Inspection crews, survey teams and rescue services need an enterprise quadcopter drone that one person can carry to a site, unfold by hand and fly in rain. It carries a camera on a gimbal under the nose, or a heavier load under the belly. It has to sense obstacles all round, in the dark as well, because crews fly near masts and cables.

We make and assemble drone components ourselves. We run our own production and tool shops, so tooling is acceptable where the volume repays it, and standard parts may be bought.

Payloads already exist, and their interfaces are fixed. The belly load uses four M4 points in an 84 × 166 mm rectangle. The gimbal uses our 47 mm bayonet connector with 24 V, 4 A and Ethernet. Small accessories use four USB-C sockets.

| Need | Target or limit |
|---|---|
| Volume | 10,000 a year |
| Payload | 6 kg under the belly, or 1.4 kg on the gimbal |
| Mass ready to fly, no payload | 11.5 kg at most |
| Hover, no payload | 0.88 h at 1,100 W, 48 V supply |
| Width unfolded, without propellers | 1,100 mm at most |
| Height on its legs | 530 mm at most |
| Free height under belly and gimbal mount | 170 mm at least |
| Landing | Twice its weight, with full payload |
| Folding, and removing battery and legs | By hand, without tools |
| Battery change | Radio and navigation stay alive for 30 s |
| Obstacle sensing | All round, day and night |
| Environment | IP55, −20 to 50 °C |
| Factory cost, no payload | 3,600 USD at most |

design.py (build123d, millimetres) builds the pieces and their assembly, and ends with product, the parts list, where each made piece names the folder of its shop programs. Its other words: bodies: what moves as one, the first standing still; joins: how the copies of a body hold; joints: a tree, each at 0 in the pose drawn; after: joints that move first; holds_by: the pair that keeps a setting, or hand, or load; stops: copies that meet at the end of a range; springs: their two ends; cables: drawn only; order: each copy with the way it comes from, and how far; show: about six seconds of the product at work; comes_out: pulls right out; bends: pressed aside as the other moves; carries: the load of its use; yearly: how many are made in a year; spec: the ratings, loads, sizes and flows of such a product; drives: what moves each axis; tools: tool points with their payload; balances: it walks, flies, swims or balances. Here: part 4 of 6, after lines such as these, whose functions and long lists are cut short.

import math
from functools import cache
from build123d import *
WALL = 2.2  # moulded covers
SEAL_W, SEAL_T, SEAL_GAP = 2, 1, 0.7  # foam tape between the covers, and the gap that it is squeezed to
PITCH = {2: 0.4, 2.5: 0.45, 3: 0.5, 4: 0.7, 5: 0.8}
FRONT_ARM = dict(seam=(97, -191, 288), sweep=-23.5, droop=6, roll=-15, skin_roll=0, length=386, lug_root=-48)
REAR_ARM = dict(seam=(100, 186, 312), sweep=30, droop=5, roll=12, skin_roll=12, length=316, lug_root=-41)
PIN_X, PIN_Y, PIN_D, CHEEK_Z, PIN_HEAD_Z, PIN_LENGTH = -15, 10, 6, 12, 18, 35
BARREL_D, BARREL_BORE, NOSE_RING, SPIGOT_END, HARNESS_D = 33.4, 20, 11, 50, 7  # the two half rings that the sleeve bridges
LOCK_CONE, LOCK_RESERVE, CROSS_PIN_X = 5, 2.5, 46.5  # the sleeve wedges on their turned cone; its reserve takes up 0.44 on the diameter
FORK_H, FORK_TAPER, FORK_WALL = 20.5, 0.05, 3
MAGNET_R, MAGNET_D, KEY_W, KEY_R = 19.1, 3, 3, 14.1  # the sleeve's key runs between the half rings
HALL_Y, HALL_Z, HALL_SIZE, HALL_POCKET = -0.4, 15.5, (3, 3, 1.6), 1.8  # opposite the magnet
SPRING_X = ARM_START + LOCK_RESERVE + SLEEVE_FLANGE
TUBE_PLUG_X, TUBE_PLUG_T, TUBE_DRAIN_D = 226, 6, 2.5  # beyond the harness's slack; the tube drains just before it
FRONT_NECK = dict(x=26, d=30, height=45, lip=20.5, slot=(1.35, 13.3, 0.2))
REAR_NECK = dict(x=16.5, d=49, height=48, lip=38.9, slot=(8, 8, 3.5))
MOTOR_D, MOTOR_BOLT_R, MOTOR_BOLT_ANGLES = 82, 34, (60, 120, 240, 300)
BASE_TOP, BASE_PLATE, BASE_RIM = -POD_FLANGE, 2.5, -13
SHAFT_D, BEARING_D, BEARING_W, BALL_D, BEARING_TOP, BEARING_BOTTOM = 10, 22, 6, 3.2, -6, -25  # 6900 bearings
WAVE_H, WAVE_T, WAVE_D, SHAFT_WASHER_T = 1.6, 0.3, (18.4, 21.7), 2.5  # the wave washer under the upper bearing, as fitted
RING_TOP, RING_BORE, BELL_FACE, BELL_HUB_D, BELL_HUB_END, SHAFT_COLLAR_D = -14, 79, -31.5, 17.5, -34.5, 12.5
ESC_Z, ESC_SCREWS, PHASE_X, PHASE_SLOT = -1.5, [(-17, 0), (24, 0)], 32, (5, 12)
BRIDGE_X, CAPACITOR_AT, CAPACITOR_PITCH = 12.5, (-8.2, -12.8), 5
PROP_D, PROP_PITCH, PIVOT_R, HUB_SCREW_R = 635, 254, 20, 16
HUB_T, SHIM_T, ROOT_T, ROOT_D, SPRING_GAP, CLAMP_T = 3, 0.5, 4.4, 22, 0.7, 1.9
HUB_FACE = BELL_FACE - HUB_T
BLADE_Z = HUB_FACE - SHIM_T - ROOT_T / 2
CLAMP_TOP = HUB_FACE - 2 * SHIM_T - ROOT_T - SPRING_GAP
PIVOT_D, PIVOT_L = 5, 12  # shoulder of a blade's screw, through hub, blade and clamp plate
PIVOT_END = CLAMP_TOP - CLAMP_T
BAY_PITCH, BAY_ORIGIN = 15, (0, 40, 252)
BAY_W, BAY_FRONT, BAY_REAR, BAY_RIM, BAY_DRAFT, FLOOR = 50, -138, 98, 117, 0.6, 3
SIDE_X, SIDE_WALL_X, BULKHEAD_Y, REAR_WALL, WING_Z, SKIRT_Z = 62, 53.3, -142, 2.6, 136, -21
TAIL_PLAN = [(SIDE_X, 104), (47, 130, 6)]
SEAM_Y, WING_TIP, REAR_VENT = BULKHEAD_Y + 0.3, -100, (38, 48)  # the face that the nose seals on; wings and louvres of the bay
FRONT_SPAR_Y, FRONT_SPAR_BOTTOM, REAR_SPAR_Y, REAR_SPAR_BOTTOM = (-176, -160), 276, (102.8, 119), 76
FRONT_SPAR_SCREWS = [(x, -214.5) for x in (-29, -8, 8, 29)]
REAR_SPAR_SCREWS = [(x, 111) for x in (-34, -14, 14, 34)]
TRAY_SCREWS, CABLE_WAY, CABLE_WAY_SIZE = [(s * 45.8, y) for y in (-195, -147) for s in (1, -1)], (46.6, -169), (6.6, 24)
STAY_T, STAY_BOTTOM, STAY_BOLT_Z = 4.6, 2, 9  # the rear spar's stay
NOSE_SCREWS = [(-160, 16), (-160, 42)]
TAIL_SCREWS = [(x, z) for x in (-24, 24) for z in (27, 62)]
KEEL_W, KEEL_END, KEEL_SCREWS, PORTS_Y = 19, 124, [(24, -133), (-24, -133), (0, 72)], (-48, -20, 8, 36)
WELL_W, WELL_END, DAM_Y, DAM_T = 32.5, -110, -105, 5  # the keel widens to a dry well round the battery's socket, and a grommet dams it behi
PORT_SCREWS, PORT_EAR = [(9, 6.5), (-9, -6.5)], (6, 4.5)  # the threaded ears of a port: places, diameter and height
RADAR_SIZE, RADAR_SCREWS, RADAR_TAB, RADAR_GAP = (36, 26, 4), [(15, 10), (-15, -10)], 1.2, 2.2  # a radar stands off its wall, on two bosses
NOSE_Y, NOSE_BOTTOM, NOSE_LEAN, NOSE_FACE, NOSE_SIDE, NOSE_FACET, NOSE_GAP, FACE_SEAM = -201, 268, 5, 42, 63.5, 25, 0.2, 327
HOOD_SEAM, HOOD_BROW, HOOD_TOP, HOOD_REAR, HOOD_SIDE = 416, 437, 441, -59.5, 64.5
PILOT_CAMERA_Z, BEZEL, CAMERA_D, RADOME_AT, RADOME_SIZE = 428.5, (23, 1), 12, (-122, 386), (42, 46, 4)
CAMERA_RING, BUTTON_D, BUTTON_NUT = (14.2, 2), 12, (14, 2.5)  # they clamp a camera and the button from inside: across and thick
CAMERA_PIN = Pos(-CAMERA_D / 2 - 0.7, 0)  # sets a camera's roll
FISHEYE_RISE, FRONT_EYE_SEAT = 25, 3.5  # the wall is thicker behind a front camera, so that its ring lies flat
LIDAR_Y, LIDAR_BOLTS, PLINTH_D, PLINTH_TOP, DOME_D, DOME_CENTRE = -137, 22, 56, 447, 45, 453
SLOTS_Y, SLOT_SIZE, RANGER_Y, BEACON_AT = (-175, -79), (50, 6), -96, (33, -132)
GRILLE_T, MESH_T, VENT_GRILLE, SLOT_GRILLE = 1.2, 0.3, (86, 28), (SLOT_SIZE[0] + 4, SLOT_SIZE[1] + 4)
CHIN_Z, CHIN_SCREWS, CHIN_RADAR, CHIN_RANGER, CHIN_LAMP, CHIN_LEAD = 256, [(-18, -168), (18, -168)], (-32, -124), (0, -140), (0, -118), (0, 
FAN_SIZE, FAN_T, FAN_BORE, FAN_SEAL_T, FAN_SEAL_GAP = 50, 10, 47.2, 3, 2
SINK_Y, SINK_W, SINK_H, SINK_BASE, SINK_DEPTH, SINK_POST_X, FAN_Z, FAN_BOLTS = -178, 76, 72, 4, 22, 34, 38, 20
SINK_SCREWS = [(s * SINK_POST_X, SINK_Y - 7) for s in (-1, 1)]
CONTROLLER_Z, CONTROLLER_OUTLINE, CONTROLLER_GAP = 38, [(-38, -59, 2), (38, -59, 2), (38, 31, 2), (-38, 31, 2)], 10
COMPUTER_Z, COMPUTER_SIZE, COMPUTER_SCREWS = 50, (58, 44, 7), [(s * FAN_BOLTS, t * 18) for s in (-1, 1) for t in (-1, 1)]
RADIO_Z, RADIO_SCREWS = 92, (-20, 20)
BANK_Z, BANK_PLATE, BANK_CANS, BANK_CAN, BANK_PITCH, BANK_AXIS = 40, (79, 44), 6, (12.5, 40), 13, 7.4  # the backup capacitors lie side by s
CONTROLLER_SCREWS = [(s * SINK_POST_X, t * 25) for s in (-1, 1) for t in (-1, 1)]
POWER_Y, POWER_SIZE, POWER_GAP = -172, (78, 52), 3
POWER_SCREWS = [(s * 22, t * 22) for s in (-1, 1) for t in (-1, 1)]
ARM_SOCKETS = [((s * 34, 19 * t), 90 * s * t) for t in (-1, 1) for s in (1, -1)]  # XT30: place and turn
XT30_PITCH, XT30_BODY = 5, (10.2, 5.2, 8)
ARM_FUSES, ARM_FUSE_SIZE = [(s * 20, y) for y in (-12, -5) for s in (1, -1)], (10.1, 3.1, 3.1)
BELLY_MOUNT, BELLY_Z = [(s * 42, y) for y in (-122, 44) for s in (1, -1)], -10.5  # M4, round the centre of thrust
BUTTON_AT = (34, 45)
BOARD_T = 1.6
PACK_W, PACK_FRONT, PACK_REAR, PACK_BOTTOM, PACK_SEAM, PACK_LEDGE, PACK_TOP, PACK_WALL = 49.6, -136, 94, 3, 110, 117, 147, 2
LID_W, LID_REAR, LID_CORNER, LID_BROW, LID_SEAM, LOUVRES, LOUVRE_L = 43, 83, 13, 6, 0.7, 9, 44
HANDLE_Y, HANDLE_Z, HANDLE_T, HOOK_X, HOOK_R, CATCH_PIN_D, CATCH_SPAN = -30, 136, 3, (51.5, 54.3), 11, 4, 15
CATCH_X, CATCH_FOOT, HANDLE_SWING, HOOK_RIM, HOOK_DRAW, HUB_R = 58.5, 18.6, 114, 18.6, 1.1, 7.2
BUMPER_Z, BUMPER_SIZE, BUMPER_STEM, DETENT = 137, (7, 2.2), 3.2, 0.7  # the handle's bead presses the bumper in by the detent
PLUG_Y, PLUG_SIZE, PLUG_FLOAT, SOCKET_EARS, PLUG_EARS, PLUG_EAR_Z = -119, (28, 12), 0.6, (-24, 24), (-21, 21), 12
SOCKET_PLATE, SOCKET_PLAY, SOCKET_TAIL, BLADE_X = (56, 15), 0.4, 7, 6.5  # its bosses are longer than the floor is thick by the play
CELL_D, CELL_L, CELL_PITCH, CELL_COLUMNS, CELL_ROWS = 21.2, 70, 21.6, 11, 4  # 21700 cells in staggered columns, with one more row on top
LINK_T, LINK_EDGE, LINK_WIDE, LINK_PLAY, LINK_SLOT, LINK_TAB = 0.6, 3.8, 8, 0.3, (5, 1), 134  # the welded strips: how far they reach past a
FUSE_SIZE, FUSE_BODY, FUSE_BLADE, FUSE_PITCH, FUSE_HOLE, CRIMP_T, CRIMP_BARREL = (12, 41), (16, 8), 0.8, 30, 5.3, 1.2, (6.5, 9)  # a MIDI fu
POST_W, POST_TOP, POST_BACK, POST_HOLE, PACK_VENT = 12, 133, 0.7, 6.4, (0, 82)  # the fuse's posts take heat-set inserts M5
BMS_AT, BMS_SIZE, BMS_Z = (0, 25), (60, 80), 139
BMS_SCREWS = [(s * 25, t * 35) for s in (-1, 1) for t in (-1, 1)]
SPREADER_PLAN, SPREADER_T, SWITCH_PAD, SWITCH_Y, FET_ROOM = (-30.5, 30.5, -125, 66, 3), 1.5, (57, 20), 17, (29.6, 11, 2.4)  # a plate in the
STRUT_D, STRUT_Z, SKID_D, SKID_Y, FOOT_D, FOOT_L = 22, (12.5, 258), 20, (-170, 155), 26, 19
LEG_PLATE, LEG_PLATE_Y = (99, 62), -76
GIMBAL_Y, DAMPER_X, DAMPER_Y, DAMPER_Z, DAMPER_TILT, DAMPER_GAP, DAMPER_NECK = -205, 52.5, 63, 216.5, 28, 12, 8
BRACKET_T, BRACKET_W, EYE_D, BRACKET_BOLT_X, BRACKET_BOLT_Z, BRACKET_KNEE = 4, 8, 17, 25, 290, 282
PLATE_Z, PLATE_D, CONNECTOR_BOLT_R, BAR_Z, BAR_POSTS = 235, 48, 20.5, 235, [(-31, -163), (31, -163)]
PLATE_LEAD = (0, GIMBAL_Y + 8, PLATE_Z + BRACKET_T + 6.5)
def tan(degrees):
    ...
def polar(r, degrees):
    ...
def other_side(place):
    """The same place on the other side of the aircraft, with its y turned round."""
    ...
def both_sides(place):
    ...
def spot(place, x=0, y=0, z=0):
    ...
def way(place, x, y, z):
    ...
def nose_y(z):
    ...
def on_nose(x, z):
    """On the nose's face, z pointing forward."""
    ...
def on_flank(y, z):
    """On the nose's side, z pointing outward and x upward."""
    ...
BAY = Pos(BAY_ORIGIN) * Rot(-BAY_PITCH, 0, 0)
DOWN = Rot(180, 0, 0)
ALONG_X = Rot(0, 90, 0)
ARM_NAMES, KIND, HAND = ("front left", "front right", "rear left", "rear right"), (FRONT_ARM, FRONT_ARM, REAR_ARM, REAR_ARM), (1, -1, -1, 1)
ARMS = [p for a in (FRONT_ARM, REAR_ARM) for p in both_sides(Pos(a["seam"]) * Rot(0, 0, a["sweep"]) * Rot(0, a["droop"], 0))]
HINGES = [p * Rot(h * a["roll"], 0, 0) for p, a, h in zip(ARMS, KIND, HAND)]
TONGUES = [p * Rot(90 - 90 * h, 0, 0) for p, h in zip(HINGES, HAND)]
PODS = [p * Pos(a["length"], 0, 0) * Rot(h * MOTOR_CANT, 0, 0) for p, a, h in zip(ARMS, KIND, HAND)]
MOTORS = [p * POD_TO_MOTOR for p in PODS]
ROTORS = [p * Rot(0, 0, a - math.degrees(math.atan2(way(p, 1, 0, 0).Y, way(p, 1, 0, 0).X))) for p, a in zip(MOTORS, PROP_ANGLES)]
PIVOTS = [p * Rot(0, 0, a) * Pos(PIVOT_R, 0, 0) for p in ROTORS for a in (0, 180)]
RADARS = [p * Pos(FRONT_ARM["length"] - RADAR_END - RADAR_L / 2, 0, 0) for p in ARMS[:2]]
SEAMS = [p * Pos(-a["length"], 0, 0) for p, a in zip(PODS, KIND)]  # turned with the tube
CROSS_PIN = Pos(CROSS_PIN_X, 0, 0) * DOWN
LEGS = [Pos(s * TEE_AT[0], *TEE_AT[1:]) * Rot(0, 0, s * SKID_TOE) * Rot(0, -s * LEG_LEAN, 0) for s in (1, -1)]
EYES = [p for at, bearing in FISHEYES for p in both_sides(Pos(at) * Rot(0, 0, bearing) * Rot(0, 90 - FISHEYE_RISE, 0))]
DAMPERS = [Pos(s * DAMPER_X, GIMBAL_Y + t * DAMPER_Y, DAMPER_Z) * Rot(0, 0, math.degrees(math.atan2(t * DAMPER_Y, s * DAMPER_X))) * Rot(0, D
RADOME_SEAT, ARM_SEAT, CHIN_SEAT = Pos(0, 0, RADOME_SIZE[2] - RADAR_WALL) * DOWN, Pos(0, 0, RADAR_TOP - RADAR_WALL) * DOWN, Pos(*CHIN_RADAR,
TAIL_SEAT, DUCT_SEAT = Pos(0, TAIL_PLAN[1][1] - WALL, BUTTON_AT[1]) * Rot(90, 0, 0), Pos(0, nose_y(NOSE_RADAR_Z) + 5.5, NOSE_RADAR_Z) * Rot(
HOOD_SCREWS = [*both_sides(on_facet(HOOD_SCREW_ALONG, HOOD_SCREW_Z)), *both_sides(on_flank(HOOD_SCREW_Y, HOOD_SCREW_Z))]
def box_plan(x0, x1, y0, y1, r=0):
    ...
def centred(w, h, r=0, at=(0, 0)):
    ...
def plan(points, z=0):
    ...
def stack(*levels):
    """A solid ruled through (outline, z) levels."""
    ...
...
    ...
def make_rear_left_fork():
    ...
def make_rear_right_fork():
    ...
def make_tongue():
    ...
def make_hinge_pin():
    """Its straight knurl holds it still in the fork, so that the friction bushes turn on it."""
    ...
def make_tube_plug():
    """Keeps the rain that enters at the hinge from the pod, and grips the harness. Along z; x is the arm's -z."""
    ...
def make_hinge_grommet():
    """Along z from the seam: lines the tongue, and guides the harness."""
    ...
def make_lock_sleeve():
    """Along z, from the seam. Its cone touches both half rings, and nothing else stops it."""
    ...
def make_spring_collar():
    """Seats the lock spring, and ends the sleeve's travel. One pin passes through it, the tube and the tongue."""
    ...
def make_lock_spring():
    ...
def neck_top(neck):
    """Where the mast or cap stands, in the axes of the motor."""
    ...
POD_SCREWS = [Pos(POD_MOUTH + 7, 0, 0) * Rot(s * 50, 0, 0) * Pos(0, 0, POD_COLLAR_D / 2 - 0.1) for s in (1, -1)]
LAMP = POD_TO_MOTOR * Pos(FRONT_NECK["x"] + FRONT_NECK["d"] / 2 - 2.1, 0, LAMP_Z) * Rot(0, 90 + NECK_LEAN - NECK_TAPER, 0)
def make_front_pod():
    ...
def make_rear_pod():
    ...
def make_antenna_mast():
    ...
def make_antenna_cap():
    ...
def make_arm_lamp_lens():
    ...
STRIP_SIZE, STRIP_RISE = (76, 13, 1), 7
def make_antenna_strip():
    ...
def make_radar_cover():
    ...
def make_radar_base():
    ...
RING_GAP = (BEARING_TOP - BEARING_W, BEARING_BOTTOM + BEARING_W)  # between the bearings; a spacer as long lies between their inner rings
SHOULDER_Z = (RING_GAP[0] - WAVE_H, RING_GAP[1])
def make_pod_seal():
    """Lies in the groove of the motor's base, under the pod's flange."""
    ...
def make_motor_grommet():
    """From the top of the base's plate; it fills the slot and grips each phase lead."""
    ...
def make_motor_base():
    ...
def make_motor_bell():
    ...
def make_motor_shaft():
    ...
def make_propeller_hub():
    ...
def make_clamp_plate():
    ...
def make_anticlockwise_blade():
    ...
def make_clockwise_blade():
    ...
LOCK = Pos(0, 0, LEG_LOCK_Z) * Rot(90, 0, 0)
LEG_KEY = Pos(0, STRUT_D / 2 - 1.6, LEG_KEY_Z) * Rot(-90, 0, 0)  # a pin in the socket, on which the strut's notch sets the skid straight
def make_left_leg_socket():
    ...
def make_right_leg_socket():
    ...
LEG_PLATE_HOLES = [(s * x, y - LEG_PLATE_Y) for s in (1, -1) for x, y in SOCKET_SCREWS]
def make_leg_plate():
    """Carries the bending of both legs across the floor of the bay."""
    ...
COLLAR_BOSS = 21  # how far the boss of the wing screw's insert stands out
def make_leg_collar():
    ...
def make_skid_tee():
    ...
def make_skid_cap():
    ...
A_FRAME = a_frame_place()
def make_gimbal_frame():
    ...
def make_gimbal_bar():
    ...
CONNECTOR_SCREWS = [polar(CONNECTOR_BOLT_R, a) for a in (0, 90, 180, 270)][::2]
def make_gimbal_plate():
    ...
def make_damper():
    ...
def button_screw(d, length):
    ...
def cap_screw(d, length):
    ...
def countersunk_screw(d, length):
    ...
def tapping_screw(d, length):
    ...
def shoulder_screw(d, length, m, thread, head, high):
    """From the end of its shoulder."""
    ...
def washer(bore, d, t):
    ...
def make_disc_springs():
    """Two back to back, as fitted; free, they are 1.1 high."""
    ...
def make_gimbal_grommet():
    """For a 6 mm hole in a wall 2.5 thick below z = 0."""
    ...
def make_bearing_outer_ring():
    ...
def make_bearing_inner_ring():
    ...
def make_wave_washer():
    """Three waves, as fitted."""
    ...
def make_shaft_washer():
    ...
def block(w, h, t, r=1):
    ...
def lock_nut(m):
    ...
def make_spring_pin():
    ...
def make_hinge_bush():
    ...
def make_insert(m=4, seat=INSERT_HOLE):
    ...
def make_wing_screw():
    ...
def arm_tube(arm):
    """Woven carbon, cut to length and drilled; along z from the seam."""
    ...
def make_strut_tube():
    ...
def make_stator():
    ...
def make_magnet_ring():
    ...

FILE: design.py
def make_camera():
    """From the seat of its flange."""
    with BuildPart() as camera:
        add(turned([(0, 2.6), (2.4, 2.4), (4.4, 1.2), (5, 1.2), (5, 1.6), (7, 1.6), (7.6, 1), (7.6, 0), (CAMERA_D / 2, 0), (CAMERA_D / 2, -8), (0, -8)]))
        add(CAMERA_PIN * peg(1.45, 0, -1.8))
    return camera.part


def make_camera_ring():
    with BuildPart() as lock:
        add(washer(CAMERA_D, *CAMERA_RING))
        add(prism(centred(CAMERA_RING[0] + 1, 1.2), CAMERA_RING[1] - 0.6, CAMERA_RING[1]), mode=CUT)  # slot for its key
    return lock.part


def make_radar_module():
    """From its face; a tab stays at the back of two corners."""
    w, h, t = RADAR_SIZE
    with BuildPart() as radar:
        extrude(plan(centred(w, h, 1)), t)
        for at in RADAR_SCREWS:
            add([prism(centred(6.4, 6.4, 0, at), 0, t - RADAR_TAB), peg(2.4, 0, t, 0, at)], mode=CUT)
    return radar.part


def make_range_sensor():
    """From the inside of the wall that it looks through."""
    with BuildPart() as sensor:
        extrude(plan(centred(25, 13, 2)), -7)
        with BuildSketch():
            SlotOverall(20.7, 9.7)
        extrude(amount=WALL)
    return sensor.part


def make_lamp_module():
    with BuildPart() as lamp:
        add(turned([(0, -1.6), (4.5, -1.6), (4.5, 0), (2.2, 0), (2.2, 2.4, 1.5), (0, 2.4)]))
    return lamp.part


LIDAR = Pos(0, LIDAR_Y, HOOD_TOP - WALL)
LIDAR_SCREWS = [(s * LIDAR_BOLTS, t * LIDAR_BOLTS) for s in (1, -1) for t in (1, -1)]


def make_lidar_base():
    with BuildPart() as base:
        extrude(plan(centred(52, 52, 4)), -28)
        add(peg(DOME_D - 5, 0, 10))
        add([peg(2.5, 0, -7, 0, at) for at in LIDAR_SCREWS] + [peg(6.1, 10, 0)], mode=CUT)
    return base.part


def make_lidar_scanner():
    with BuildPart() as scanner:
        add([peg(6, 0, 10.2), peg(26, 10.2, 29)])
        add(under(Pos(0, 0, 21) * Rot(35, 0, -30)), mode=KEEP)  # mirror
    return scanner.part


def make_fan():
    with BuildPart() as fan:
        with BuildSketch():
            RectangleRounded(FAN_SIZE, FAN_SIZE, 3)
            Circle(FAN_BORE / 2, mode=CUT)
            Circle(12)
            with PolarLocations(17.5, 7):
                Rectangle(14, 6, rotation=25)
            with GridLocations(2 * FAN_BOLTS, 2 * FAN_BOLTS, 2, 2):
                Circle(1.7, mode=CUT)
        extrude(amount=FAN_T)
    return fan.part


def make_capacitor_bank():
    with BuildPart() as bank:
        extrude(plan(centred(*BANK_PLATE, 1)), BOARD_T)
        with Locations((0, 0, BANK_AXIS)), GridLocations(BANK_PITCH, 1, BANK_CANS, 1):
            Cylinder(BANK_CAN[0] / 2, BANK_CAN[1], rotation=(90, 0, 0))
    return bank.part


def make_bus_capacitor():
    """From the middle of its leads: lies along y on a bed of silicone."""
    height, end = 8.4, 1.8
    with BuildPart() as can:
        add([Pos(0, 0, height) * (Plane.XZ * peg(10, -end, -end - 16)), prism(box_plan(-2.5, 2.5, 3, 12), 0, height - 4)])
        for x in (-CAPACITOR_PITCH / 2, CAPACITOR_PITCH / 2):
            add([peg(0.6, -BOARD_T - 0.5, height + 0.4, 0, (x, 0)), Plane.XZ * peg(0.5, 0, -end, 0, (x, height))])
    return can.part


def make_radio_module():
    with BuildPart() as radio:
        extrude(plan(centred(70, 40, 1)), 8)
        with BuildSketch(Plane.XY.offset(8)):  # fins
            with GridLocations(6.4, 1, 11, 1):
                Rectangle(1.2, 40)
        extrude(amount=7)
        add([peg(2.5, 0, 7, 0, (x, 0)) for x in RADIO_SCREWS], mode=CUT)
    return radio.part


def make_vision_computer():
    with BuildPart() as computer:
        with BuildSketch():
            RectangleRounded(*COMPUTER_SIZE[:2], 1)
            with Locations(*COMPUTER_SCREWS):
                Circle(2.7 / 2, mode=CUT)
        extrude(amount=COMPUTER_SIZE[2])
    return computer.part


def xt30_shroud(play=0):
    """Its two cut corners key it."""
    w, h = XT30_BODY[0] / 2 - 1 + play, XT30_BODY[1] / 2 - 0.7 + play
    return [(-w, 1 - h), (1 - w, -h), (w, -h), (w, h), (1 - w, h), (-w, h - 1)]


def make_arm_socket():
    with BuildPart() as socket:
        add([prism(centred(*XT30_BODY[:2], 0.5), 0, 3), prism(xt30_shroud(), 3, XT30_BODY[2])])
        add([peg(1.7, 0, -BOARD_T - 0.6, 0, (s * XT30_PITCH / 2, 0)) for s in (1, -1)])
    return socket.part


def make_arm_plug():
    """Its leads leave sideways, along y."""
    with BuildPart() as plug:
        add(prism(centred(*XT30_BODY[:2], 0.5), 3, XT30_BODY[2] + 7))
        add(prism(xt30_shroud(-0.01), 3, XT30_BODY[2]), mode=CUT)
    return plug.part


def make_handle_bumper():
    r, height, stem = BUMPER_SIZE[0] / 2, BUMPER_SIZE[1], BUMPER_STEM / 2
    with BuildPart() as bumper:
        add(turned([(0, height), (r - 1.5, height, 1.5), (r, 0.4), (r, 0), (stem + 0.05, 0), (stem + 0.05, -PACK_WALL), (stem + 0.6, -PACK_WALL), (stem - 0.5, -PACK_WALL - 2.5), (0, -PACK_WALL - 2.5)]))
    return bumper.part


def make_power_button():
    with BuildPart() as button:
        add(turned([(0, 1), (6.6, 1), (7, 0), (BUTTON_D / 2, 0), (BUTTON_D / 2, -14), (0, -14)]))
    return button.part


def make_button_nut():
    with BuildPart() as nut:
        with BuildSketch():
            RegularPolygon(BUTTON_NUT[0] / 2, 6, major_radius=False)
            Circle(BUTTON_D / 2, mode=CUT)
        extrude(amount=BUTTON_NUT[1])
    return nut.part


def make_payload_port():
    with BuildPart() as port:
        extrude(plan(centred(12, 19, 1)), 7)
        with BuildSketch():
            SlotOverall(8.4, 2.6, rotation=90)  # USB-C
        extrude(amount=6.2, mode=CUT)
        with BuildSketch():  # ears
            for x, y in PORT_SCREWS:
                with Locations((x * 0.9, y)):
                    SlotOverall(PORT_EAR[0] + abs(x) * 0.2, PORT_EAR[0])
                with Locations((x, y)):
                    Circle(2.5 / 2, mode=CUT)
        extrude(amount=PORT_EAR[1])
    return port.part


def make_payload_connector():
    with BuildPart() as connector:
        add(turned([(0, 0), (22.5, 0), (22.5, -4), (22, -4), (22, -4.6), (23.5, -4.6), (23.5, -11), (22.5, -12), (19, -12), (19, -9), (0, -9)]))
        with BuildSketch(Plane.XY.offset(-5.5)):  # the ribs of its bayonet ring
            with PolarLocations(23.6, 24):
                Circle(0.8)
        extrude(amount=-10, mode=CUT)
        add([peg(2.5, 0, -5.5, 0, at) for at in CONNECTOR_SCREWS], mode=CUT)
    return connector.part


def contacts(play=0):
    """Two tapered posts pull the floating socket into line; then the power blades mate, and last the four signal pins."""
    base = PACK_BOTTOM - 0.2
    posts = [Pos(s * 11.5, 0, base) * turned([(0, 0), (1.6 + play, 0), (1.6 + play, 9), (0.4 + play, 13 + play), (0, 13 + play)]) for s in (1, -1)]
    blades = [stack(*((centred(t + 2 * play, w + 2 * play, 0, (s * BLADE_X, 0)), base + z) for t, w, z in ((1.2, 8, 0), (1.2, 8, 7.5), (0.4, 6.5, 9 + play)))) for s in (1, -1)]
    return [*posts, *blades, *(peg(1.2 + 2 * play, base, base + 5 + play, 0, (s * 2, t * 2.5)) for s in (1, -1) for t in (1, -1))]


def make_battery_socket():
    """Its flange lies on the bay's floor; its two bosses are longer than the floor is thick, so that it floats."""
    with BuildPart() as socket:
        add([prism(centred(*PLUG_SIZE, 2), -FLOOR - SOCKET_TAIL, 0), prism(centred(*SOCKET_PLATE, 2), 0, PACK_BOTTOM - 0.2), *contacts()])
        add([peg(5, 0, -FLOOR - SOCKET_PLAY, 0, (x, 0)) for x in SOCKET_EARS])
        add([peg(3, -FLOOR - 1, PACK_BOTTOM, 0, (x, 0)) for x in SOCKET_EARS], mode=CUT)
    return socket.part


def make_battery_plug():
    floor = PACK_BOTTOM + PACK_WALL
    with BuildPart() as plug:
        add([prism(centred(PLUG_SIZE[0] + 1.8, PLUG_SIZE[1] + 1.8, 2.5), PACK_BOTTOM, floor + 13), prism(centred(PLUG_SIZE[0] + 8, PLUG_SIZE[1] + 6, 2), floor, floor + 2)])
        add(prism(centred(2 * PLUG_EARS[1] + 6, 7, 3), PLUG_EAR_Z, PLUG_EAR_Z + 2))
        add([*contacts(0.05), *(peg(2.4, PLUG_EAR_Z, PLUG_EAR_Z + 2, 0, (x, 0)) for x in PLUG_EARS)], mode=CUT)
    return plug.part


def make_switch_pad():
    """As it lies, squeezed over the two FETs on the board's back."""
    with BuildPart() as pad:
        add(prism(centred(*SWITCH_PAD, 1), 0, SPREADER_Z - BMS_Z))
        add(prism(centred(*FET_ROOM[:2], 0.5, (0, 1)), 0, FET_ROOM[2]), mode=CUT)
    return pad.part


def make_cell():
    """From its middle, with the plus cap toward +z."""
    r, end = CELL_D / 2, CELL_L / 2
    with BuildPart() as cell:
        add(turned([(0, -end), (r, -end, 0.6), (r, end - 0.3, 0.6), (7, end - 0.3), (7, end - 1.3), (5.3, end - 1.3), (5, end), (0, end)]))
    return cell.part


def make_pack_fuse():
    with BuildPart() as fuse:
        with BuildSketch():
            RectangleRounded(*FUSE_SIZE, 2)
            with GridLocations(1, FUSE_PITCH, 1, 2):
                Circle(FUSE_HOLE / 2, mode=CUT)
        extrude(amount=FUSE_BLADE)
        with Locations((0, 0, FUSE_BLADE / 2)):
            Box(FUSE_SIZE[0], *FUSE_BODY)
    return fuse.part


def make_crimp_lug():
    """Its barrel points to +x, and hangs below the palm."""
    (d, length), start, axis = CRIMP_BARREL, POST_W / 2 + 1, (0, CRIMP_T - CRIMP_BARREL[0] / 2)
    with BuildPart() as lug:
        add([prism([(-5, -5, 4.5), (4, -5), (start + 1, -2), (start + 1, 2), (4, 5), (-5, 5, 4.5)], 0, CRIMP_T), Plane.YZ * peg(d, start, start + length, 0, axis)])
        add([peg(FUSE_HOLE, 0, CRIMP_T), Plane.YZ * peg(4.6, start + 1.5, start + length, 0, axis)], mode=CUT)
    return lug.part


def make_rtk_antenna():
    with BuildPart() as antenna:
        add(turned([(0, 0), (17, 0), (17, 6), (14, 6), (14, 40), (0, 40)]))
    return antenna.part


def facet_place():
    """On the inside of the nose's corner, behind the vents."""
    along, z = Vector(*polar(1, 90 - NOSE_FACET)), 370
    up, out = Vector(0, tan(NOSE_LEAN), 1), Vector(along.Y, -along.X)
    return Location(Plane(Vector(NOSE_FACE, nose_y(z), z) + along * 20 - out * WALL, x_dir=up, z_dir=up.cross(along)))


NOSE_WALL = WALL * math.cos(math.radians(NOSE_LEAN))
BANK = BAY * ON_BULKHEAD * Pos(0, BANK_Z)
BANK_TERMINAL = BANK * Pos((1 - BANK_CANS) * BANK_PITCH / 2, BANK_CAN[1] / 2, BANK_AXIS)
BMS = BAY * Pos(*BMS_AT, BMS_Z) * DOWN
PACK_SIDE = BAY * Location(Plane.YZ)
LINK_SIDES = Pos(0, 0, CELL_L / 2), Pos(0, 0, -CELL_L / 2 - LINK_T)  # left and right
FUSE = BAY * Pos(POST_X, POSTS[0][0] + FUSE_PITCH / 2, POST_TOP + LINK_T)
CRIMP_LUG = FUSE * Pos(0, FUSE_PITCH / 2, FUSE_BLADE)
THERMISTOR_CELLS, THERMISTOR_SIZE = [(-12, 8, 4), (0, 9, 3), (12, 10, 3)], (10, 4, 0.6)  # across the pack, column and row
THERMISTORS = [BAY * Pos(x, *cell_at(*cell)) * Pos(0, 0, CELL_D / 2) for x, *cell in THERMISTOR_CELLS]
HANDLE = BAY * Pos(0, HANDLE_Y, HANDLE_Z)
HANDLE_PIVOTS = both_sides(HANDLE * Pos(LID_W - 0.02, 0, 0) * ALONG_X)
CATCHES = [BAY * Pos(s * CATCH_X, HANDLE_Y, BAY_RIM) * Rot(0, 0, 90 - 90 * s) for s in (1, -1)]
BUTTON = Pos(BUTTON_AT[0], TAIL_PLAN[1][1], BUTTON_AT[1]) * Rot(-90, 0, 0)
RADOMES = both_sides(on_flank(*RADOME_AT))
RADAR_SEATS = [*(p * RADOME_SEAT for p in RADOMES), DUCT_SEAT, BAY * TAIL_SEAT, *(p * ARM_SEAT for p in RADARS), CHIN_SEAT]
CAMERA_BACKS = [p * Pos(0, 0, -wall) * DOWN for p, wall in zip((*EYES, *(BAY * p for p in LOWER_EYES), PILOT_CAMERA), (*[FRONT_EYE_SEAT] * 2, *[WALL] * 4, BEZEL[1] + NOSE_WALL))]
NECKS = [p * neck_top(FRONT_NECK if a is FRONT_ARM else REAR_NECK) for p, a in zip(MOTORS, KIND)]
STRIPS = [p * Pos(-0.5, 0, STRIP_RISE) * Rot(0, 90, 0) for p in NECKS[:2]]
XT30S = [POWER * Pos(*at, BOARD_T) * Rot(0, 0, turn) for at, turn in ARM_SOCKETS]
PIN_ENDS = [p * Pos(PIN_X, h * PIN_Y, PIN_HEAD_Z - PIN_LENGTH) for p, h in zip(HINGES, HAND)]
NOSE_SEAL_L = (HOOD_SEAM - NOSE_BOTTOM - 1.4) / math.cos(math.radians(BAY_PITCH))
NOSE_SEAL = BAY * Pos(NOSE_SIDE - 1.9, SEAM_Y, SKIRT_Z + 0.2 + NOSE_SEAL_L / 2) * Rot(90, 0, BAY_DRAFT)

if __name__ == "__main__":
    tapper, small_tapper = tapping_screw(2.9, 9.5), tapping_screw(2.2, 6.5)
    button_m4, button_m3, button_m25 = button_screw(4, 8), button_screw(3, 8), button_screw(2.5, 6)
    nut, camera, radar, lens, lamp = lock_nut(4), make_camera(), make_radar_module(), make_lamp_lens(), make_lamp_module()
    spring_pin, insert, lead_grommet = make_spring_pin(), make_insert(), make_gimbal_grommet()
    assembly = Compound(children=[
        BAY * make_main_frame(),  # Main frame-1
        make_front_spar(),  # Front spar-1
        BAY * make_rear_spar(),  # Rear spar-1
        *[BAY * Pos(x, y, 0) * button_m4 for x, y in FRONT_SPAR_SCREWS + TRAY_SCREWS],  # Frame screw
        *[BAY * Pos(x, y, BAY_RIM) * button_m4 for x, y in REAR_SPAR_SCREWS],  # Frame screw
        BAY * STAY_BOLT * Pos(0, 0, rear_wall_y(STAY_BOLT_Z) - REAR_WALL - stay_y(STAY_BOLT_Z) - 0.05) * DOWN * button_screw(4, 16),  # Stay bolt-1
        BAY * STAY_BOLT * Pos(0, 0, 3.2) * nut,  # Nut
        *[p * part for part in [make_spar_seal()] for p in (SPAR_SEAL, other_side(SPAR_SEAL * Pos(0, 0, SPAR_SEAL_T)) * DOWN)],  # Spar seal
        BAY * Pos(0, LEG_PLATE_Y, 0) * make_leg_plate(),  # Leg plate-1
        *[BAY * Pos(x, LEG_PLATE_Y + y, PACK_BOTTOM) * part for part in [countersunk_screw(4, 12)] for x, y in LEG_PLATE_HOLES],  # Socket screw
        BAY * make_heat_sink(),  # Heat sink-1
        *[TRAY * Pos(at) * DOWN * part for part in [countersunk_screw(3, 12)] for at in SINK_SCREWS],  # Sink screw
        BAY * FAN * make_fan(),  # Fan-1
        *[BAY * FAN * Pos(x, y, FAN_T) * part for part in [button_screw(3, 16)] for x, y in FAN_SCREWS],  # Fan screw
        BAY * FAN * Pos(0, 0, FAN_T) * make_fan_seal(),  # Fan seal-1
        BAY * COMPUTER * make_vision_computer(),  # Vision computer-1
        *[BAY * COMPUTER * Pos(x, y, COMPUTER_SIZE[2]) * part for part in [button_screw(2.5, 12)] for x, y in COMPUTER_SCREWS],  # Computer screw
        *[BAY * CONTROLLER * Pos(x, y, -CONTROLLER_GAP) * part for part in [washer(2.7, 5, CONTROLLER_GAP)] for x, y in CONTROLLER_SCREWS],  # Board spacer
        BAY * CONTROLLER * make_flight_controller(),  # Flight controller-1
        *[BAY * CONTROLLER * Pos(x, y, BOARD_T) * part for part in [button_screw(2.5, 16)] for x, y in CONTROLLER_SCREWS],  # Board screw
        BAY * Pos(0, -152, 0) * block(30, 14, 3),  # Inertial pad-1
        BAY * Pos(0, -152, 3) * block(28, 14, 9),  # Inertial unit-1
        BAY * ON_BULKHEAD * Pos(0, RADIO_Z) * make_radio_module(),  # Radio module-1
        *[BAY * ON_BULKHEAD * Pos(x, RADIO_Z, bulkhead_y(RADIO_Z) - BAY_FRONT + RADIO_Z * tan(BAY_DRAFT) - 0.04) * DOWN * part for part in [button_screw(2.5, 8)] for x in RADIO_SCREWS],  # Radio screw

        BANK * make_capacitor_bank(),  # Capacitor bank-1
        POWER * make_power_board(),  # Power board-1
        *[POWER * Pos(x, y, BOARD_T) * button_m25 for x, y in POWER_SCREWS],  # Power screw
        POWER * DOWN * block(46, 14, POWER_GAP),  # Converter pad-1
        *[p * part for part in [make_arm_socket()] for p in XT30S],  # Arm socket
        *[POWER * Pos(*at, BOARD_T) * part for part in [block(*ARM_FUSE_SIZE, 0.3)] for at in ARM_FUSES],  # Arm fuse
        *[p * part for part in [make_arm_plug()] for p in XT30S],  # Arm plug
        BAY * Pos(0, PLUG_Y, 0) * make_battery_socket(),  # Battery socket-1
        *[BAY * Pos(x, PLUG_Y, -FLOOR - SOCKET_PLAY) * DOWN * part for part in [washer(3.2, 9, 0.8)] for x in SOCKET_EARS],  # Float washer
        *[BAY * Pos(x, PLUG_Y, -FLOOR - SOCKET_PLAY - 0.8) * DOWN * part for part in [button_screw(3, 6)] for x in SOCKET_EARS],  # Float screw
        BAY * Pos(0, PLUG_Y, 0) * make_bay_seal(),  # Bay seal-1
        *[p * part for part in [block(SEAL_W, NOSE_SEAL_L, SEAL_T, 0)] for p in both_sides(NOSE_SEAL)],  # Nose seal
        make_nose_shell(),  # Nose shell-1
        *[p * part for part in [make_vent_grille()] for p in both_sides(facet_place())],  # Vent grille
        *[p * Pos(0, 0, GRILLE_T) * part for part in [block(*VENT_GRILLE, MESH_T, 1.5)] for p in both_sides(facet_place())],  # Vent mesh
        make_air_duct(),  # Air duct-1
        *[p * part for part in [make_side_radome()] for p in RADOMES],  # Side radome
        *[p * Pos(0, 0, RADAR_GAP) * radar for p in RADAR_SEATS],  # Radar module
        *[p * small_tapper for seat in RADAR_SEATS for p in radar_tabs(seat)],  # Radar screw
        PILOT_CAMERA * camera,  # Pilot camera-1
        make_hood(),  # Hood-1
        make_hood_seal(),  # Hood seal-1
        *[p * camera for p in EYES],  # Fisheye camera
        *[BAY * p * camera for p in LOWER_EYES],  # Fisheye camera
        *[p * part for part in [make_camera_ring()] for p in CAMERA_BACKS],  # Camera ring
        LIDAR * make_lidar_base(),  # Lidar base-1
        LIDAR * make_lidar_scanner(),  # Lidar scanner-1
        Pos(0, LIDAR_Y, PLINTH_TOP) * make_lidar_dome(),  # Lidar dome-1
        *[LIDAR * Pos(x, y, WALL) * part for part in [washer(2.7, 5.5, 0.8)] for x, y in LIDAR_SCREWS],  # Sensor washer
        *[LIDAR * Pos(x, y, WALL + 0.8) * part for part in [button_screw(2.5, 8)] for x, y in LIDAR_SCREWS],  # Sensor screw
        *[Pos(0, y, HOOD_TOP - WALL) * DOWN * part for part in [make_slot_grille()] for y in SLOTS_Y],  # Slot grille
        *[Pos(0, y, HOOD_TOP - WALL - GRILLE_T) * DOWN * part for part in [block(*SLOT_GRILLE, MESH_T, 1.5)] for y in SLOTS_Y],  # Slot mesh
        *[p * part for part in [make_range_sensor()] for p in (Pos(0, RANGER_Y, HOOD_TOP - WALL), Pos(*CHIN_RANGER, CHIN_Z + WALL) * DOWN)],  # Range sensor
        *[p * lens for p in (Pos(*BEACON_AT, HOOD_TOP), Pos(*CHIN_LAMP, CHIN_Z) * DOWN)],  # Lamp lens
        *[p * lamp for p in (Pos(*BEACON_AT, HOOD_TOP - WALL), Pos(*CHIN_LAMP, CHIN_Z + WALL) * DOWN)],  # Lamp module
        *[p * tapper for p in HOOD_SCREWS],  # Cover screw
        *[p * tapper for y, z in NOSE_SCREWS for p in both_sides(on_flank(*tuple(spot(BAY, 0, y, z))[1:]))],  # Cover screw
        BAY * make_tail_cover(),  # Tail cover-1
        BAY * BUTTON * make_power_button(),  # Power button-1
        BAY * BUTTON * Pos(0, 0, -WALL) * DOWN * make_button_nut(),  # Button nut-1
        *[BAY * Pos(x, rear_wall_y(z) - REAR_WALL, z) * Rot(90 - BAY_DRAFT, 0, 0) * tapper for x, z in TAIL_SCREWS],  # Cover screw
        BAY * make_keel_cover(),  # Keel cover-1
        BAY * make_keel_seal(),  # Keel seal-1
        BAY * Pos(0, DAM_Y + DAM_T / 2, 0) * Rot(90, 0, 0) * make_keel_grommet(),  # Keel grommet-1
        *[BAY * Pos(x, y, SKIRT_Z) * DOWN * tapper for x, y in KEEL_SCREWS],  # Cover screw
        *[BAY * Pos(0, y, SKIRT_Z + WALL) * part for part in [make_payload_port()] for y in PORTS_Y],  # Payload port
        *[BAY * Pos(x, y + along, SKIRT_Z) * DOWN * button_m25 for y in PORTS_Y for x, along in PORT_SCREWS],  # Port screw
        *[BAY * Pos(0, y, SKIRT_Z) * part for part in [make_port_cover()] for y in PORTS_Y],  # Port cover
        make_chin_cover(),  # Chin cover-1
        make_chin_seal(),  # Chin seal-1
        *[Pos(x, y, FRONT_SPAR_BOTTOM - WALL) * DOWN * button_m3 for x, y in CHIN_SCREWS],  # Button screw
        A_FRAME * make_gimbal_frame(),  # Gimbal frame-1
        *[on_nose(s * BRACKET_BOLT_X, BRACKET_BOLT_Z) * Pos(0, 0, BRACKET_T) * part for part in [button_screw(4, 12)] for s in (1, -1)],  # Bracket bolt
        *[on_nose(s * BRACKET_BOLT_X, BRACKET_BOLT_Z) * Pos(0, 0, -NOSE_WALL) * DOWN * nut for s in (1, -1)],  # Nut
        make_gimbal_bar(),  # Gimbal bar-1
        *[Pos(x, y, BAR_Z) * DOWN * part for part in [tapping_screw(2.9, 32)] for x, y in BAR_POSTS],  # Bar screw
        *[p * part for part in [make_damper()] for p in DAMPERS],  # Damper
        make_gimbal_plate(),  # Gimbal plate-1
        *[Pos(at) * lead_grommet for at in (PLATE_LEAD, (*CHIN_LEAD, CHIN_Z + WALL + 0.15))],  # Gimbal grommet
        Pos(0, GIMBAL_Y, PLATE_Z) * make_payload_connector(),  # Payload connector-1
        *[Pos(x, GIMBAL_Y + y, PLATE_Z + BRACKET_T) * part for part in [button_screw(2.5, 8)] for x, y in CONNECTOR_SCREWS],  # Connector screw
        HINGES[0] * make_front_left_fork(),  # Front left fork-1
        HINGES[1] * make_front_right_fork(),  # Front right fork-1
        HINGES[2] * make_rear_left_fork(),  # Rear left fork-1
        HINGES[3] * make_rear_right_fork(),  # Rear right fork-1
        *[p * part for part in [countersunk_screw(3, 8)] for places in (fork_screw_places, ear_screw_places) for k in range(4) for p in places(k)],  # Fork screw
        *[p * Pos(HALL_POCKET - FORK_WALL, h * HALL_Y, HALL_Z) * Rot(0, -90, 0) * part for part in [block(*HALL_SIZE, 0.3)] for p, h in zip(HINGES, HAND)],  # Lock sensor
        *[p * part for part in [make_hinge_pin()] for p in PIN_ENDS],  # Hinge pin
        *[p * DOWN * part for part in [lock_nut(5)] for p in PIN_ENDS],  # Hinge nut
        *[p * part for part in [make_tongue()] for p in TONGUES],  # Tongue
        *[p * Pos(PIN_X, PIN_Y, z) * part for part in [make_hinge_bush()] for p in TONGUES for z in (CHEEK_Z - 5.7, 0.7 - CHEEK_Z)],  # Hinge bush
        *[p * ALONG_X * part for part in [make_hinge_grommet()] for p in HINGES],  # Hinge grommet
        *[p * ALONG_X * part for part in [make_lock_sleeve()] for p in HINGES],  # Lock sleeve
        *[p * Pos(LOCK_RESERVE, 0, MAGNET_R) * ALONG_X * part for part in [peg(MAGNET_D, 0, MAGNET_D)] for p in HINGES],  # Lock magnet
        *[p * Pos(SPRING_X, 0, 0) * ALONG_X * part for part in [make_lock_spring()] for p in ARMS],  # Lock spring
        *[p * ALONG_X * part for part in [make_spring_collar()] for p in SEAMS],  # Spring collar
        *[p * CROSS_PIN * Pos(0, 0, BARREL_BORE / 2 + 0.4) * spring_pin for p in SEAMS],  # Spring pin
        *[p * ALONG_X * part for part in [arm_tube(FRONT_ARM)] for p in SEAMS[:2]],  # Front arm tube
        *[p * ALONG_X * part for part in [arm_tube(REAR_ARM)] for p in SEAMS[2:]],  # Rear arm tube
        *[p * Pos(TUBE_PLUG_X, 0, 0) * ALONG_X * part for part in [make_tube_plug()] for p in SEAMS],  # Tube plug
        *[p * part for part in [make_radar_cover()] for p in RADARS],  # Radar cover
        *[p * DOWN * part for part in [make_radar_base()] for p in RADARS],  # Radar base
        *[p * part for part in [make_front_pod()] for p in PODS[:2]],  # Front pod
        *[p * part for part in [make_rear_pod()] for p in PODS[2:]],  # Rear pod
        *[p * q * small_tapper for p in PODS for q in POD_SCREWS],  # Small screw
        *[p * part for part in [make_antenna_mast()] for p in NECKS[:2]],  # Antenna mast
        *[p * part for part in [make_antenna_strip()] for p in STRIPS],  # Antenna strip
        *[p * LAMP * part for part in [make_arm_lamp_lens()] for p in PODS[:2]],  # Arm lamp lens
        *[p * part for part in [make_rtk_antenna()] for p in NECKS[2:]],  # RTK antenna
        *[p * part for part in [make_antenna_cap()] for p in NECKS[2:]],  # Antenna cap
        *[p * part for part in [make_motor_base()] for p in MOTORS],  # Motor base
        *[p * Pos(*polar(MOTOR_BOLT_R, a), BASE_TOP + 2.5) * button_m3 for p in MOTORS for a in MOTOR_BOLT_ANGLES],  # Button screw
        *[p * Pos(0, 0, ESC_Z) * part for part in [make_motor_controller()] for p in MOTORS],  # Motor controller
        *[p * Pos(BRIDGE_X, 0, BASE_TOP) * part for part in [block(7, 22, ESC_Z - BASE_TOP, 0.5)] for p in MOTORS],  # Thermal pad
        *[p * Pos(*CAPACITOR_AT, ESC_Z + BOARD_T) * part for part in [make_bus_capacitor()] for p in MOTORS],  # Bus capacitor
        *[p * Pos(x, y, ESC_Z + BOARD_T) * part for part in [cap_screw(2, 5)] for p in MOTORS for x, y in ESC_SCREWS],  # Controller screw
        *[p * Pos(PHASE_X, 0, BASE_TOP) * part for part in [make_motor_grommet()] for p in MOTORS],  # Motor grommet
        *[p * Pos(0, 0, BASE_TOP - SEAL_GAP) * part for part in [make_pod_seal()] for p in MOTORS],  # Pod seal
        *[p * part for part in [make_stator()] for p in MOTORS],  # Stator
        *[p * Pos(0, 0, z) * part for part in [make_bearing_outer_ring()] for p in MOTORS for z in (RING_GAP[0], BEARING_BOTTOM)],  # Bearing outer ring
        *[p * Pos(0, 0, z) * part for part in [make_bearing_inner_ring()] for p in MOTORS for z in (RING_GAP[0], BEARING_BOTTOM)],  # Bearing inner ring
        *[p * Pos(0, 0, RING_GAP[1]) * part for part in [washer(SHAFT_D + 0.1, SHAFT_COLLAR_D, RING_GAP[0] - RING_GAP[1])] for p in ROTORS],  # Bearing spacer
        *[p * Pos(0, 0, SHOULDER_Z[0]) * part for part in [make_wave_washer()] for p in MOTORS],  # Wave washer
        *[p * part for part in [make_motor_shaft()] for p in ROTORS],  # Motor shaft
        *[p * Pos(0, 0, BEARING_TOP) * part for part in [make_shaft_washer()] for p in ROTORS],  # Shaft washer
        *[p * Pos(0, 0, BEARING_TOP + SHAFT_WASHER_T) * part for part in [countersunk_screw(4, 10)] for p in ROTORS],  # Shaft screw
        *[p * part for part in [make_motor_bell()] for p in ROTORS],  # Motor bell
        *[p * part for part in [make_magnet_ring()] for p in ROTORS],  # Magnet ring
        *[p * part for part in [make_propeller_hub()] for p in ROTORS],  # Propeller hub
        *[p * Pos(0, 0, PIVOT_END) * part for part in [make_clamp_plate()] for p in ROTORS],  # Clamp plate
        *[p * Pos(0, s * HUB_SCREW_R, PIVOT_END) * DOWN * part for part in [button_screw(4, 16)] for p in ROTORS for s in (1, -1)],  # Hub screw
        *[p * Pos(0, 0, PIVOT_END) * part for part in [shoulder_screw(PIVOT_D, PIVOT_L, 4, 6.5, 9, 2.5)] for p in PIVOTS],  # Blade screw
        *[p * Pos(0, 0, PIVOT_END) * DOWN * nut for p in PIVOTS],  # Blade nut
        *[p * Pos(0, 0, z) * part for part in [washer(5.3, 15, SHIM_T)] for p in PIVOTS for z in (HUB_FACE - SHIM_T, CLAMP_TOP + SPRING_GAP)],  # Blade shim
        *[p * Pos(0, 0, CLAMP_TOP) * part for part in [make_disc_springs()] for p in PIVOTS],  # Disc spring
        *[PIVOTS[i] * Pos(0, 0, BLADE_Z) * part for part in [make_anticlockwise_blade()] for i in (0, 1, 6, 7)],  # Anticlockwise blade
        *[PIVOTS[i] * Pos(0, 0, BLADE_Z) * part for part in [make_clockwise_blade()] for i in (2, 3, 4, 5)],  # Clockwise blade
        LEGS[0] * make_left_leg_socket(),  # Left leg socket-1
        LEGS[1] * make_right_leg_socket(),  # Right leg socket-1
        *[p * part for part in [make_leg_collar()] for p in LEGS],  # Leg collar
        *[p * LEG_KEY * spring_pin for p in LEGS],  # Spring pin
        *[p * LOCK * Pos(0, 0, COLLAR_BOSS) * insert for p in LEGS],  # Insert
        *[BAY * Pos(x, y, BELLY_Z) * DOWN * insert for x, y in BELLY_MOUNT],  # Insert
        *[p * LOCK * Pos(0, 0, COLLAR_BOSS) * Rot(0, 0, 90) * part for part in [make_wing_screw()] for p in LEGS],  # Wing screw
        *[p * part for part in [make_strut_tube()] for p in LEGS],  # Strut tube
        *[p * part for part in [make_skid_tee()] for p in LEGS],  # Skid tee
        *[p * Pos(0, SKID_Y[0], 0) * Rot(-90, 0, 0) * part for part in [washer(SKID_D - 2.4, SKID_D, SKID_Y[1] - SKID_Y[0])] for p in LEGS],  # Skid tube
        *[p * Pos(0, y, 0) * Rot(a, 0, 0) * part for part in [make_skid_cap()] for p in LEGS for y, a in zip(SKID_Y, (90, -90))],  # Skid cap
        *[p * part for part in [make_battery_catch()] for p in CATCHES],  # Battery catch
        *[p * Pos(0, s * CATCH_SPAN, 3) * tapper for p in CATCHES for s in (1, -1)],  # Cover screw
        BAY * make_battery_case(),  # Battery case-1
        BAY * Pos(0, PLUG_Y, 0) * make_battery_plug(),  # Battery plug-1
        *[BAY * Pos(x, PLUG_Y, PLUG_EAR_Z + 2) * small_tapper for x in PLUG_EARS],  # Small screw
        PACK_SIDE * make_left_cell_holder(),  # Left cell holder-1
        PACK_SIDE * make_right_cell_holder(),  # Right cell holder-1
        *[PACK_SIDE * Pos(at) * Rot(180 - 180 * (n % 2), 0, 0) * part for part in [make_cell()] for n, cells in enumerate(CELL_GROUPS) for at in cells],  # Cell
        *[PACK_SIDE * LINK_SIDES[n % 2] * Pos(0, 0, LINK_T / 2) * series_place(n) * Pos(0, 0, -LINK_T / 2) * part for part in [link(*LINKS["Series strip"])] for n in range(CELL_COLUMNS - 1)],  # Series strip
        PACK_SIDE * LINK_SIDES[0] * link(*LINKS["Corner link"]),  # Corner link-1
        PACK_SIDE * LINK_SIDES[1] * link(*LINKS["Row link"]),  # Row link-1
        PACK_SIDE * LINK_SIDES[0] * link(*LINKS["Minus terminal"]),  # Minus terminal-1
        PACK_SIDE * LINK_SIDES[1] * make_plus_terminal(),  # Plus terminal-1
        *[p * part for part in [block(*THERMISTOR_SIZE)] for p in THERMISTORS],  # Thermistor
        *[BAY * Pos(POST_X, *at) * part for part in [make_insert(5, POST_HOLE)] for at in POSTS],  # Fuse insert
        FUSE * make_pack_fuse(),  # Pack fuse-1
        CRIMP_LUG * make_crimp_lug(),  # Crimp lug-1
        *[p * part for part in [button_screw(5, 8)] for p in (FUSE * Pos(0, -FUSE_PITCH / 2, FUSE_BLADE), CRIMP_LUG * Pos(0, 0, CRIMP_T))],  # Fuse screw
        BAY * Pos(*PACK_VENT, PACK_BOTTOM + PACK_WALL) * peg(12, 0, 0.3),  # Pack vent-1

        BAY * make_battery_lid(),  # Battery lid-1
        BAY * Pos(0, 0, SPREADER_Z) * make_heat_spreader(),  # Heat spreader-1
        BAY * Pos(BMS_AT[0], BMS_AT[1] - SWITCH_Y, BMS_Z) * make_switch_pad(),  # Switch pad-1
        BMS * make_battery_board(),  # Battery board-1
        *[BMS * Pos(x, y, BOARD_T) * small_tapper for x, y in BMS_SCREWS],  # Small screw
        HANDLE * make_battery_handle(),  # Battery handle-1
        *[p * part for part in [shoulder_screw(5, 4, 4, 6, 9, 2.5)] for p in HANDLE_PIVOTS],  # Handle screw
        *[p * part for part in [make_disc_springs()] for p in HANDLE_PIVOTS],  # Disc spring
        *[p * insert for p in HANDLE_PIVOTS],  # Insert
        BAY * BUMPER * make_handle_bumper(),  # Handle bumper-1
    ])


# ---------------------------------------------------------------- product

def made(folder, material, finish, **more):
    return {"folder": folder, "material": material, "finish": finish, **more}


def bought(name, material, finish, grams, **more):
    return {"bought": name, "material": material, "finish": finish, "grams": grams, **more}


def standard(name, finish="blackened steel"):
    return {"bought": name, "finish": finish}


def locked(name, finish="blackened steel"):
    return standard(f"{name} with locking patch", finish)


def thread(male, d, start, end, pitch=None):
    return {"male": male, "d": d, "pitch": pitch or PITCH[d], "from": list(start), "to": list(end)}


def names(piece, *numbers):
    return [f"{piece}-{n}" for n in numbers]


def run(piece, first, count):
    return names(piece, *range(first, first + count))


def xyz(v):
    return [round(c, 4) for c in v]


def put(copies, place, direction, travel):
    """A step of the assembly: the copies come from a direction in the axes of a place."""
    return {"put": [copies] if isinstance(copies, str) else copies, "from": xyz(way(place, *direction).normalized()), "travel": travel}


def group(name, steps, place, direction, travel):
    return [{"group": name, "steps": steps}, put("@" + name, place, direction, travel)]


def hinge(name, on, moves, place, sign=1, **more):
    return {"name": name, "type": "hinge", "on": on, "moves": moves, "at": xyz(place.position), "axis": xyz(way(place, 0, 0, sign)), **more}


WORLD, UP, UNDER, OUT, IN = Location(), (0, 0, 1), (0, 0, -1), (1, 0, 0), (-1, 0, 0)
AFT, FORE = (0, 1, 0), (0, -1, 0)
GREY, DARK, BLACK, GREY_PAINT, BLACK_PAINT, CARBON = "#707173 plastic", "#34353b plastic", "#1c1c1e plastic", "#707173 paint", "#1c1c1e paint", "#47474a plastic"
NYLON, COVER, HOLDER, CAST = "PA6-GF30", "PC-ABS", "PC-ABS V0", "aluminium A380"
MOTOR = "frameless brushless outrunner motor 7510, 24 slots, 22 poles, 100 rpm/V, 48 V 25 A"
FORKS = [f"{name.capitalize()} fork-1" for name in ARM_NAMES]
TUBES = names("Front arm tube", 1, 2) + names("Rear arm tube", 1, 2)
POD_COPIES = names("Front pod", 1, 2) + names("Rear pod", 1, 2)
BLADES = names("Anticlockwise blade", 1, 2) + names("Clockwise blade", 1, 2, 3, 4) + names("Anticlockwise blade", 3, 4)
SOCKETS = ["Left leg socket-1", "Right leg socket-1"]
BLADE_NAMES = [f"{name} blade {n}" for name in ARM_NAMES for n in (1, 2)]
CAMERA_THREAD = [thread(True, CAMERA_D, (0, 0, -2), (0, 0, -8), 0.5)]

PIECES = {
    "Main frame": made("main_frame", NYLON, GREY),
    "Front spar": made("front_spar", CAST, "aluminium"),
    "Rear spar": made("rear_spar", CAST, "aluminium"),
    "Leg plate": made("leg_plate", "aluminium 7075-T6", "aluminium"),
    "Heat sink": made("heat_sink", "aluminium 6063-T6", "aluminium"),
    "Flight controller": made("flight_controller", "FR4", "green plastic"),
    "Power board": made("power_board", "FR4", "green plastic"),
    "Motor controller": made("motor_controller", "FR4", "green plastic"),
    "Battery board": made("battery_board", "FR4", "green plastic"),
    "Antenna strip": made("antenna_strip", "FR4", "white plastic"),
    "Nose shell": made("nose_shell", NYLON, GREY),
    "Hood": made("hood", COVER, GREY),
    "Tail cover": made("tail_cover", COVER, GREY),
    "Keel cover": made("keel_cover", COVER, GREY),
    "Chin cover": made("chin_cover", NYLON, GREY),
    "Vent grille": made("vent_grille", COVER, BLACK),
    "Slot grille": made("slot_grille", COVER, BLACK),
    "Side radome": made("side_radome", "ASA", BLACK),
    "Lidar dome": made("lidar_dome", "PC", "#16303f plastic"),
    "Lamp lens": made("lamp_lens", "PC", "clear"),
    "Arm lamp lens": made("arm_lamp_lens", "PC", "clear"),
    "Port cover": made("port_cover", "silicone", "black rubber"),
    "Spar seal": made("spar_seal", "foam", "black foam"),
    "Bay seal": made("bay_seal", "foam", "black foam"),
    "Fan seal": made("fan_seal", "foam", "black foam"),
    "Pod seal": made("pod_seal", "foam", "black foam"),
    "Keel grommet": made("keel_grommet", "rubber EPDM", "black rubber"),
    "Motor grommet": made("motor_grommet", "silicone", "black rubber"),
    "Tube plug": made("tube_plug", "silicone", "black rubber"),
    "Air duct": made("air_duct", COVER, BLACK),
    "Gimbal frame": made("gimbal_frame", CAST, "#4a4a4c paint"),
    "Gimbal bar": made("gimbal_bar", CAST, BLACK_PAINT),
    "Gimbal plate": made("gimbal_plate", CAST, BLACK_PAINT),
    "Damper": made("damper", "silicone", "black rubber"),
    **{name[:-2]: made(name[:-2].lower().replace(" ", "_"), CAST, GREY_PAINT) for name in FORKS + SOCKETS},
    "Tongue": made("tongue", CAST, GREY_PAINT),
    "Hinge pin": made("hinge_pin", "stainless steel 304", "blackened steel"),
    "Hinge grommet": made("hinge_grommet", "rubber EPDM", "black rubber"),
    "Lock sleeve": made("lock_sleeve", NYLON, GREY),
    "Spring collar": made("spring_collar", NYLON, DARK),
    "Lock spring": made("lock_spring", "stainless steel 304", "stainless steel"),
    "Radar cover": made("radar_cover", "ASA", "#4c4e57 plastic"),
    "Radar base": made("radar_base", "ASA", DARK),
    "Front pod": made("front_pod", NYLON, DARK),
    "Rear pod": made("rear_pod", NYLON, DARK),
    "Antenna mast": made("antenna_mast", "ASA", DARK),
    "Antenna cap": made("antenna_cap", "ASA", DARK),
    "Motor base": made("motor_base", CAST, BLACK_PAINT),
    "Motor bell": made("motor_bell", CAST, BLACK_PAINT),
    "Motor shaft": made("motor_shaft", "stainless steel 420", "stainless steel"),
    "Propeller hub": made("propeller_hub", CAST, BLACK_PAINT),
    "Clamp plate": made("clamp_plate", "aluminium 5052-H32", BLACK_PAINT),
    "Anticlockwise blade": made("anticlockwise_blade", NYLON, "#58585b plastic"),
    "Clockwise blade": made("clockwise_blade", NYLON, "#58585b plastic"),
    "Leg collar": made("leg_collar", NYLON, DARK),
    "Skid tee": made("skid_tee", NYLON, DARK),
    "Skid cap": made("skid_cap", "rubber EPDM", "black rubber"),
    "Battery case": made("battery_case", "PC V0", GREY),
    "Battery lid": made("battery_lid", "PC V0", GREY),
    "Heat spreader": made("heat_spreader", "aluminium 1050-H14", "aluminium"),
    "Left cell holder": made("left_cell_holder", HOLDER, BLACK),
    "Right cell holder": made("right_cell_holder", HOLDER, BLACK),
    "Series strip": made("series_strip", "steel DC01", "nickel"),  # the current crosses it from cell to cell; in the other four it runs along the strip
    **{name: made(name.lower().replace(" ", "_"), "copper", "nickel") for name in ("Corner link", "Row link", "Minus terminal", "Plus terminal")},
    "Battery handle": made("battery_handle", NYLON, GREY),
    "Battery catch": made("battery_catch", "zinc", "#4a4a4c paint"),
    "Front arm tube": bought("woven carbon fibre tube 27 x 25 x 351, drilled", "carbon fibre", CARBON, 45),
    "Rear arm tube": bought("woven carbon fibre tube 27 x 25 x 281, drilled", "carbon fibre", CARBON, 36),
    "Strut tube": bought("woven carbon fibre tube 22 x 19.6 x 245, ground to 21.9, drilled and notched", "carbon fibre", CARBON, 30),
    "Skid tube": bought("woven carbon fibre tube 20 x 17.6 x 325", "carbon fibre", CARBON, 36),
    "Stator": bought(MOTOR, "electrical steel and copper", "copper", 175),
    "Magnet ring": bought(MOTOR, "steel and NdFeB", BLACK_PAINT, 70),
    "Bearing outer ring": standard("BEARING 6900 2RS C3", "steel"),
    "Bearing inner ring": standard("BEARING 6900 2RS C3", "steel"),
    "Bearing spacer": bought("ground spacer ring 10.1 x 12.5 x 7", "stainless steel", "steel", 2.4),
    "Wave washer": bought("bearing preload wave washer 18.4 x 21.7 x 0.3, free height 2.8, 60 N as fitted", "spring steel", "blackened steel", 0.25),
    "Hinge bush": bought("wrapped composite friction bush 6 x 8 x 5, 0.08 tight and 1.6 N m on its pin", "steel, bronze and PEEK", "bronze", 0.8),
    "Blade screw": bought("low head shoulder screw 5 x 12, M4", "stainless steel", "blackened steel", 3.5, threads=[thread(True, 4, (0, 0, 0), (0, 0, -6.5))]),
    "Handle screw": bought("low head shoulder screw 5 x 4, M4 with locking patch", "stainless steel", "blackened steel", 2.2, threads=[thread(True, 4, (0, 0, 0), (0, 0, -6))]),
    "Wing screw": bought("wing screw M4 x 12, DIN 316, with locking patch", "stainless steel", "blackened steel", 4.5, threads=[thread(True, 4, (0, 0, 0), (0, 0, -12))]),
    "Blade shim": bought("PTFE washer 5.3 x 15 x 0.5", "PTFE", "white plastic", 0.2),
    "Gimbal grommet": bought("rubber grommet 6 x 3", "rubber EPDM", "black rubber", 0.2),
    "Thermal pad": bought("gap pad 7 x 22 x 3.5, 5 W/m K", "silicone", "grey rubber", 1.5),
    "Switch pad": bought("soft gap pad 57 x 20 x 4.5, 5 W/m K", "silicone", "grey rubber", 13),
    "Converter pad": bought("gap pad 46 x 14 x 3, 5 W/m K", "silicone", "grey rubber", 5.5),
    **{name: bought(f"self-adhesive closed-cell EPDM foam tape {SEAL_W} x {SEAL_T}, cut to length", "foam", "black foam", 0.1) for name in ("Hood seal", "Nose seal", "Chin seal", "Keel seal")},
    "Handle bumper": bought("push-in rubber bumper 7 x 2.2, 60 Shore A", "rubber EPDM", "black rubber", 0.15),
    "Spring pin": bought("spring pin ISO 8752 3 x 6", "stainless steel", "steel", 0.2),
    "Arm socket": bought("XT30 socket for boards, 30 A", "PA and brass", "yellow plastic", 1),
    "Arm plug": bought("XT30 angled plug, 30 A", "PA and brass", "yellow plastic", 1.2),
    "Arm fuse": bought("fast surface-mount fuse 30 A 75 V DC, 10.1 x 3.1 x 3.1, opens within 3 s at 90 A", "FR4 and copper", "white plastic", 0.3),
    "Bus capacitor": bought("hybrid polymer capacitor 150 uF 63 V, 10 x 16", "aluminium", "aluminium", 2),
    "Pack fuse": bought("bolt-down fuse MIDI 100 A 58 V", "PA and copper", "blue plastic", 8),
    "Pack vent": bought("membrane pressure vent on a self-adhesive polyester ring, 12 mm", "PET", "white plastic", 0.1),
    "Power button": bought("piezo push button M12 x 0.75, 60 V, IP68", "aluminium", BLACK_PAINT, 4, threads=[thread(True, BUTTON_D, (0, 0, 0), (0, 0, -14), 0.75)]),
    "Button nut": bought("panel nut M12 x 0.75, 14 x 2.5", "brass", "nickel", 1.2, threads=[thread(False, BUTTON_D, (0, 0, 0), (0, 0, BUTTON_NUT[1]), 0.75)]),
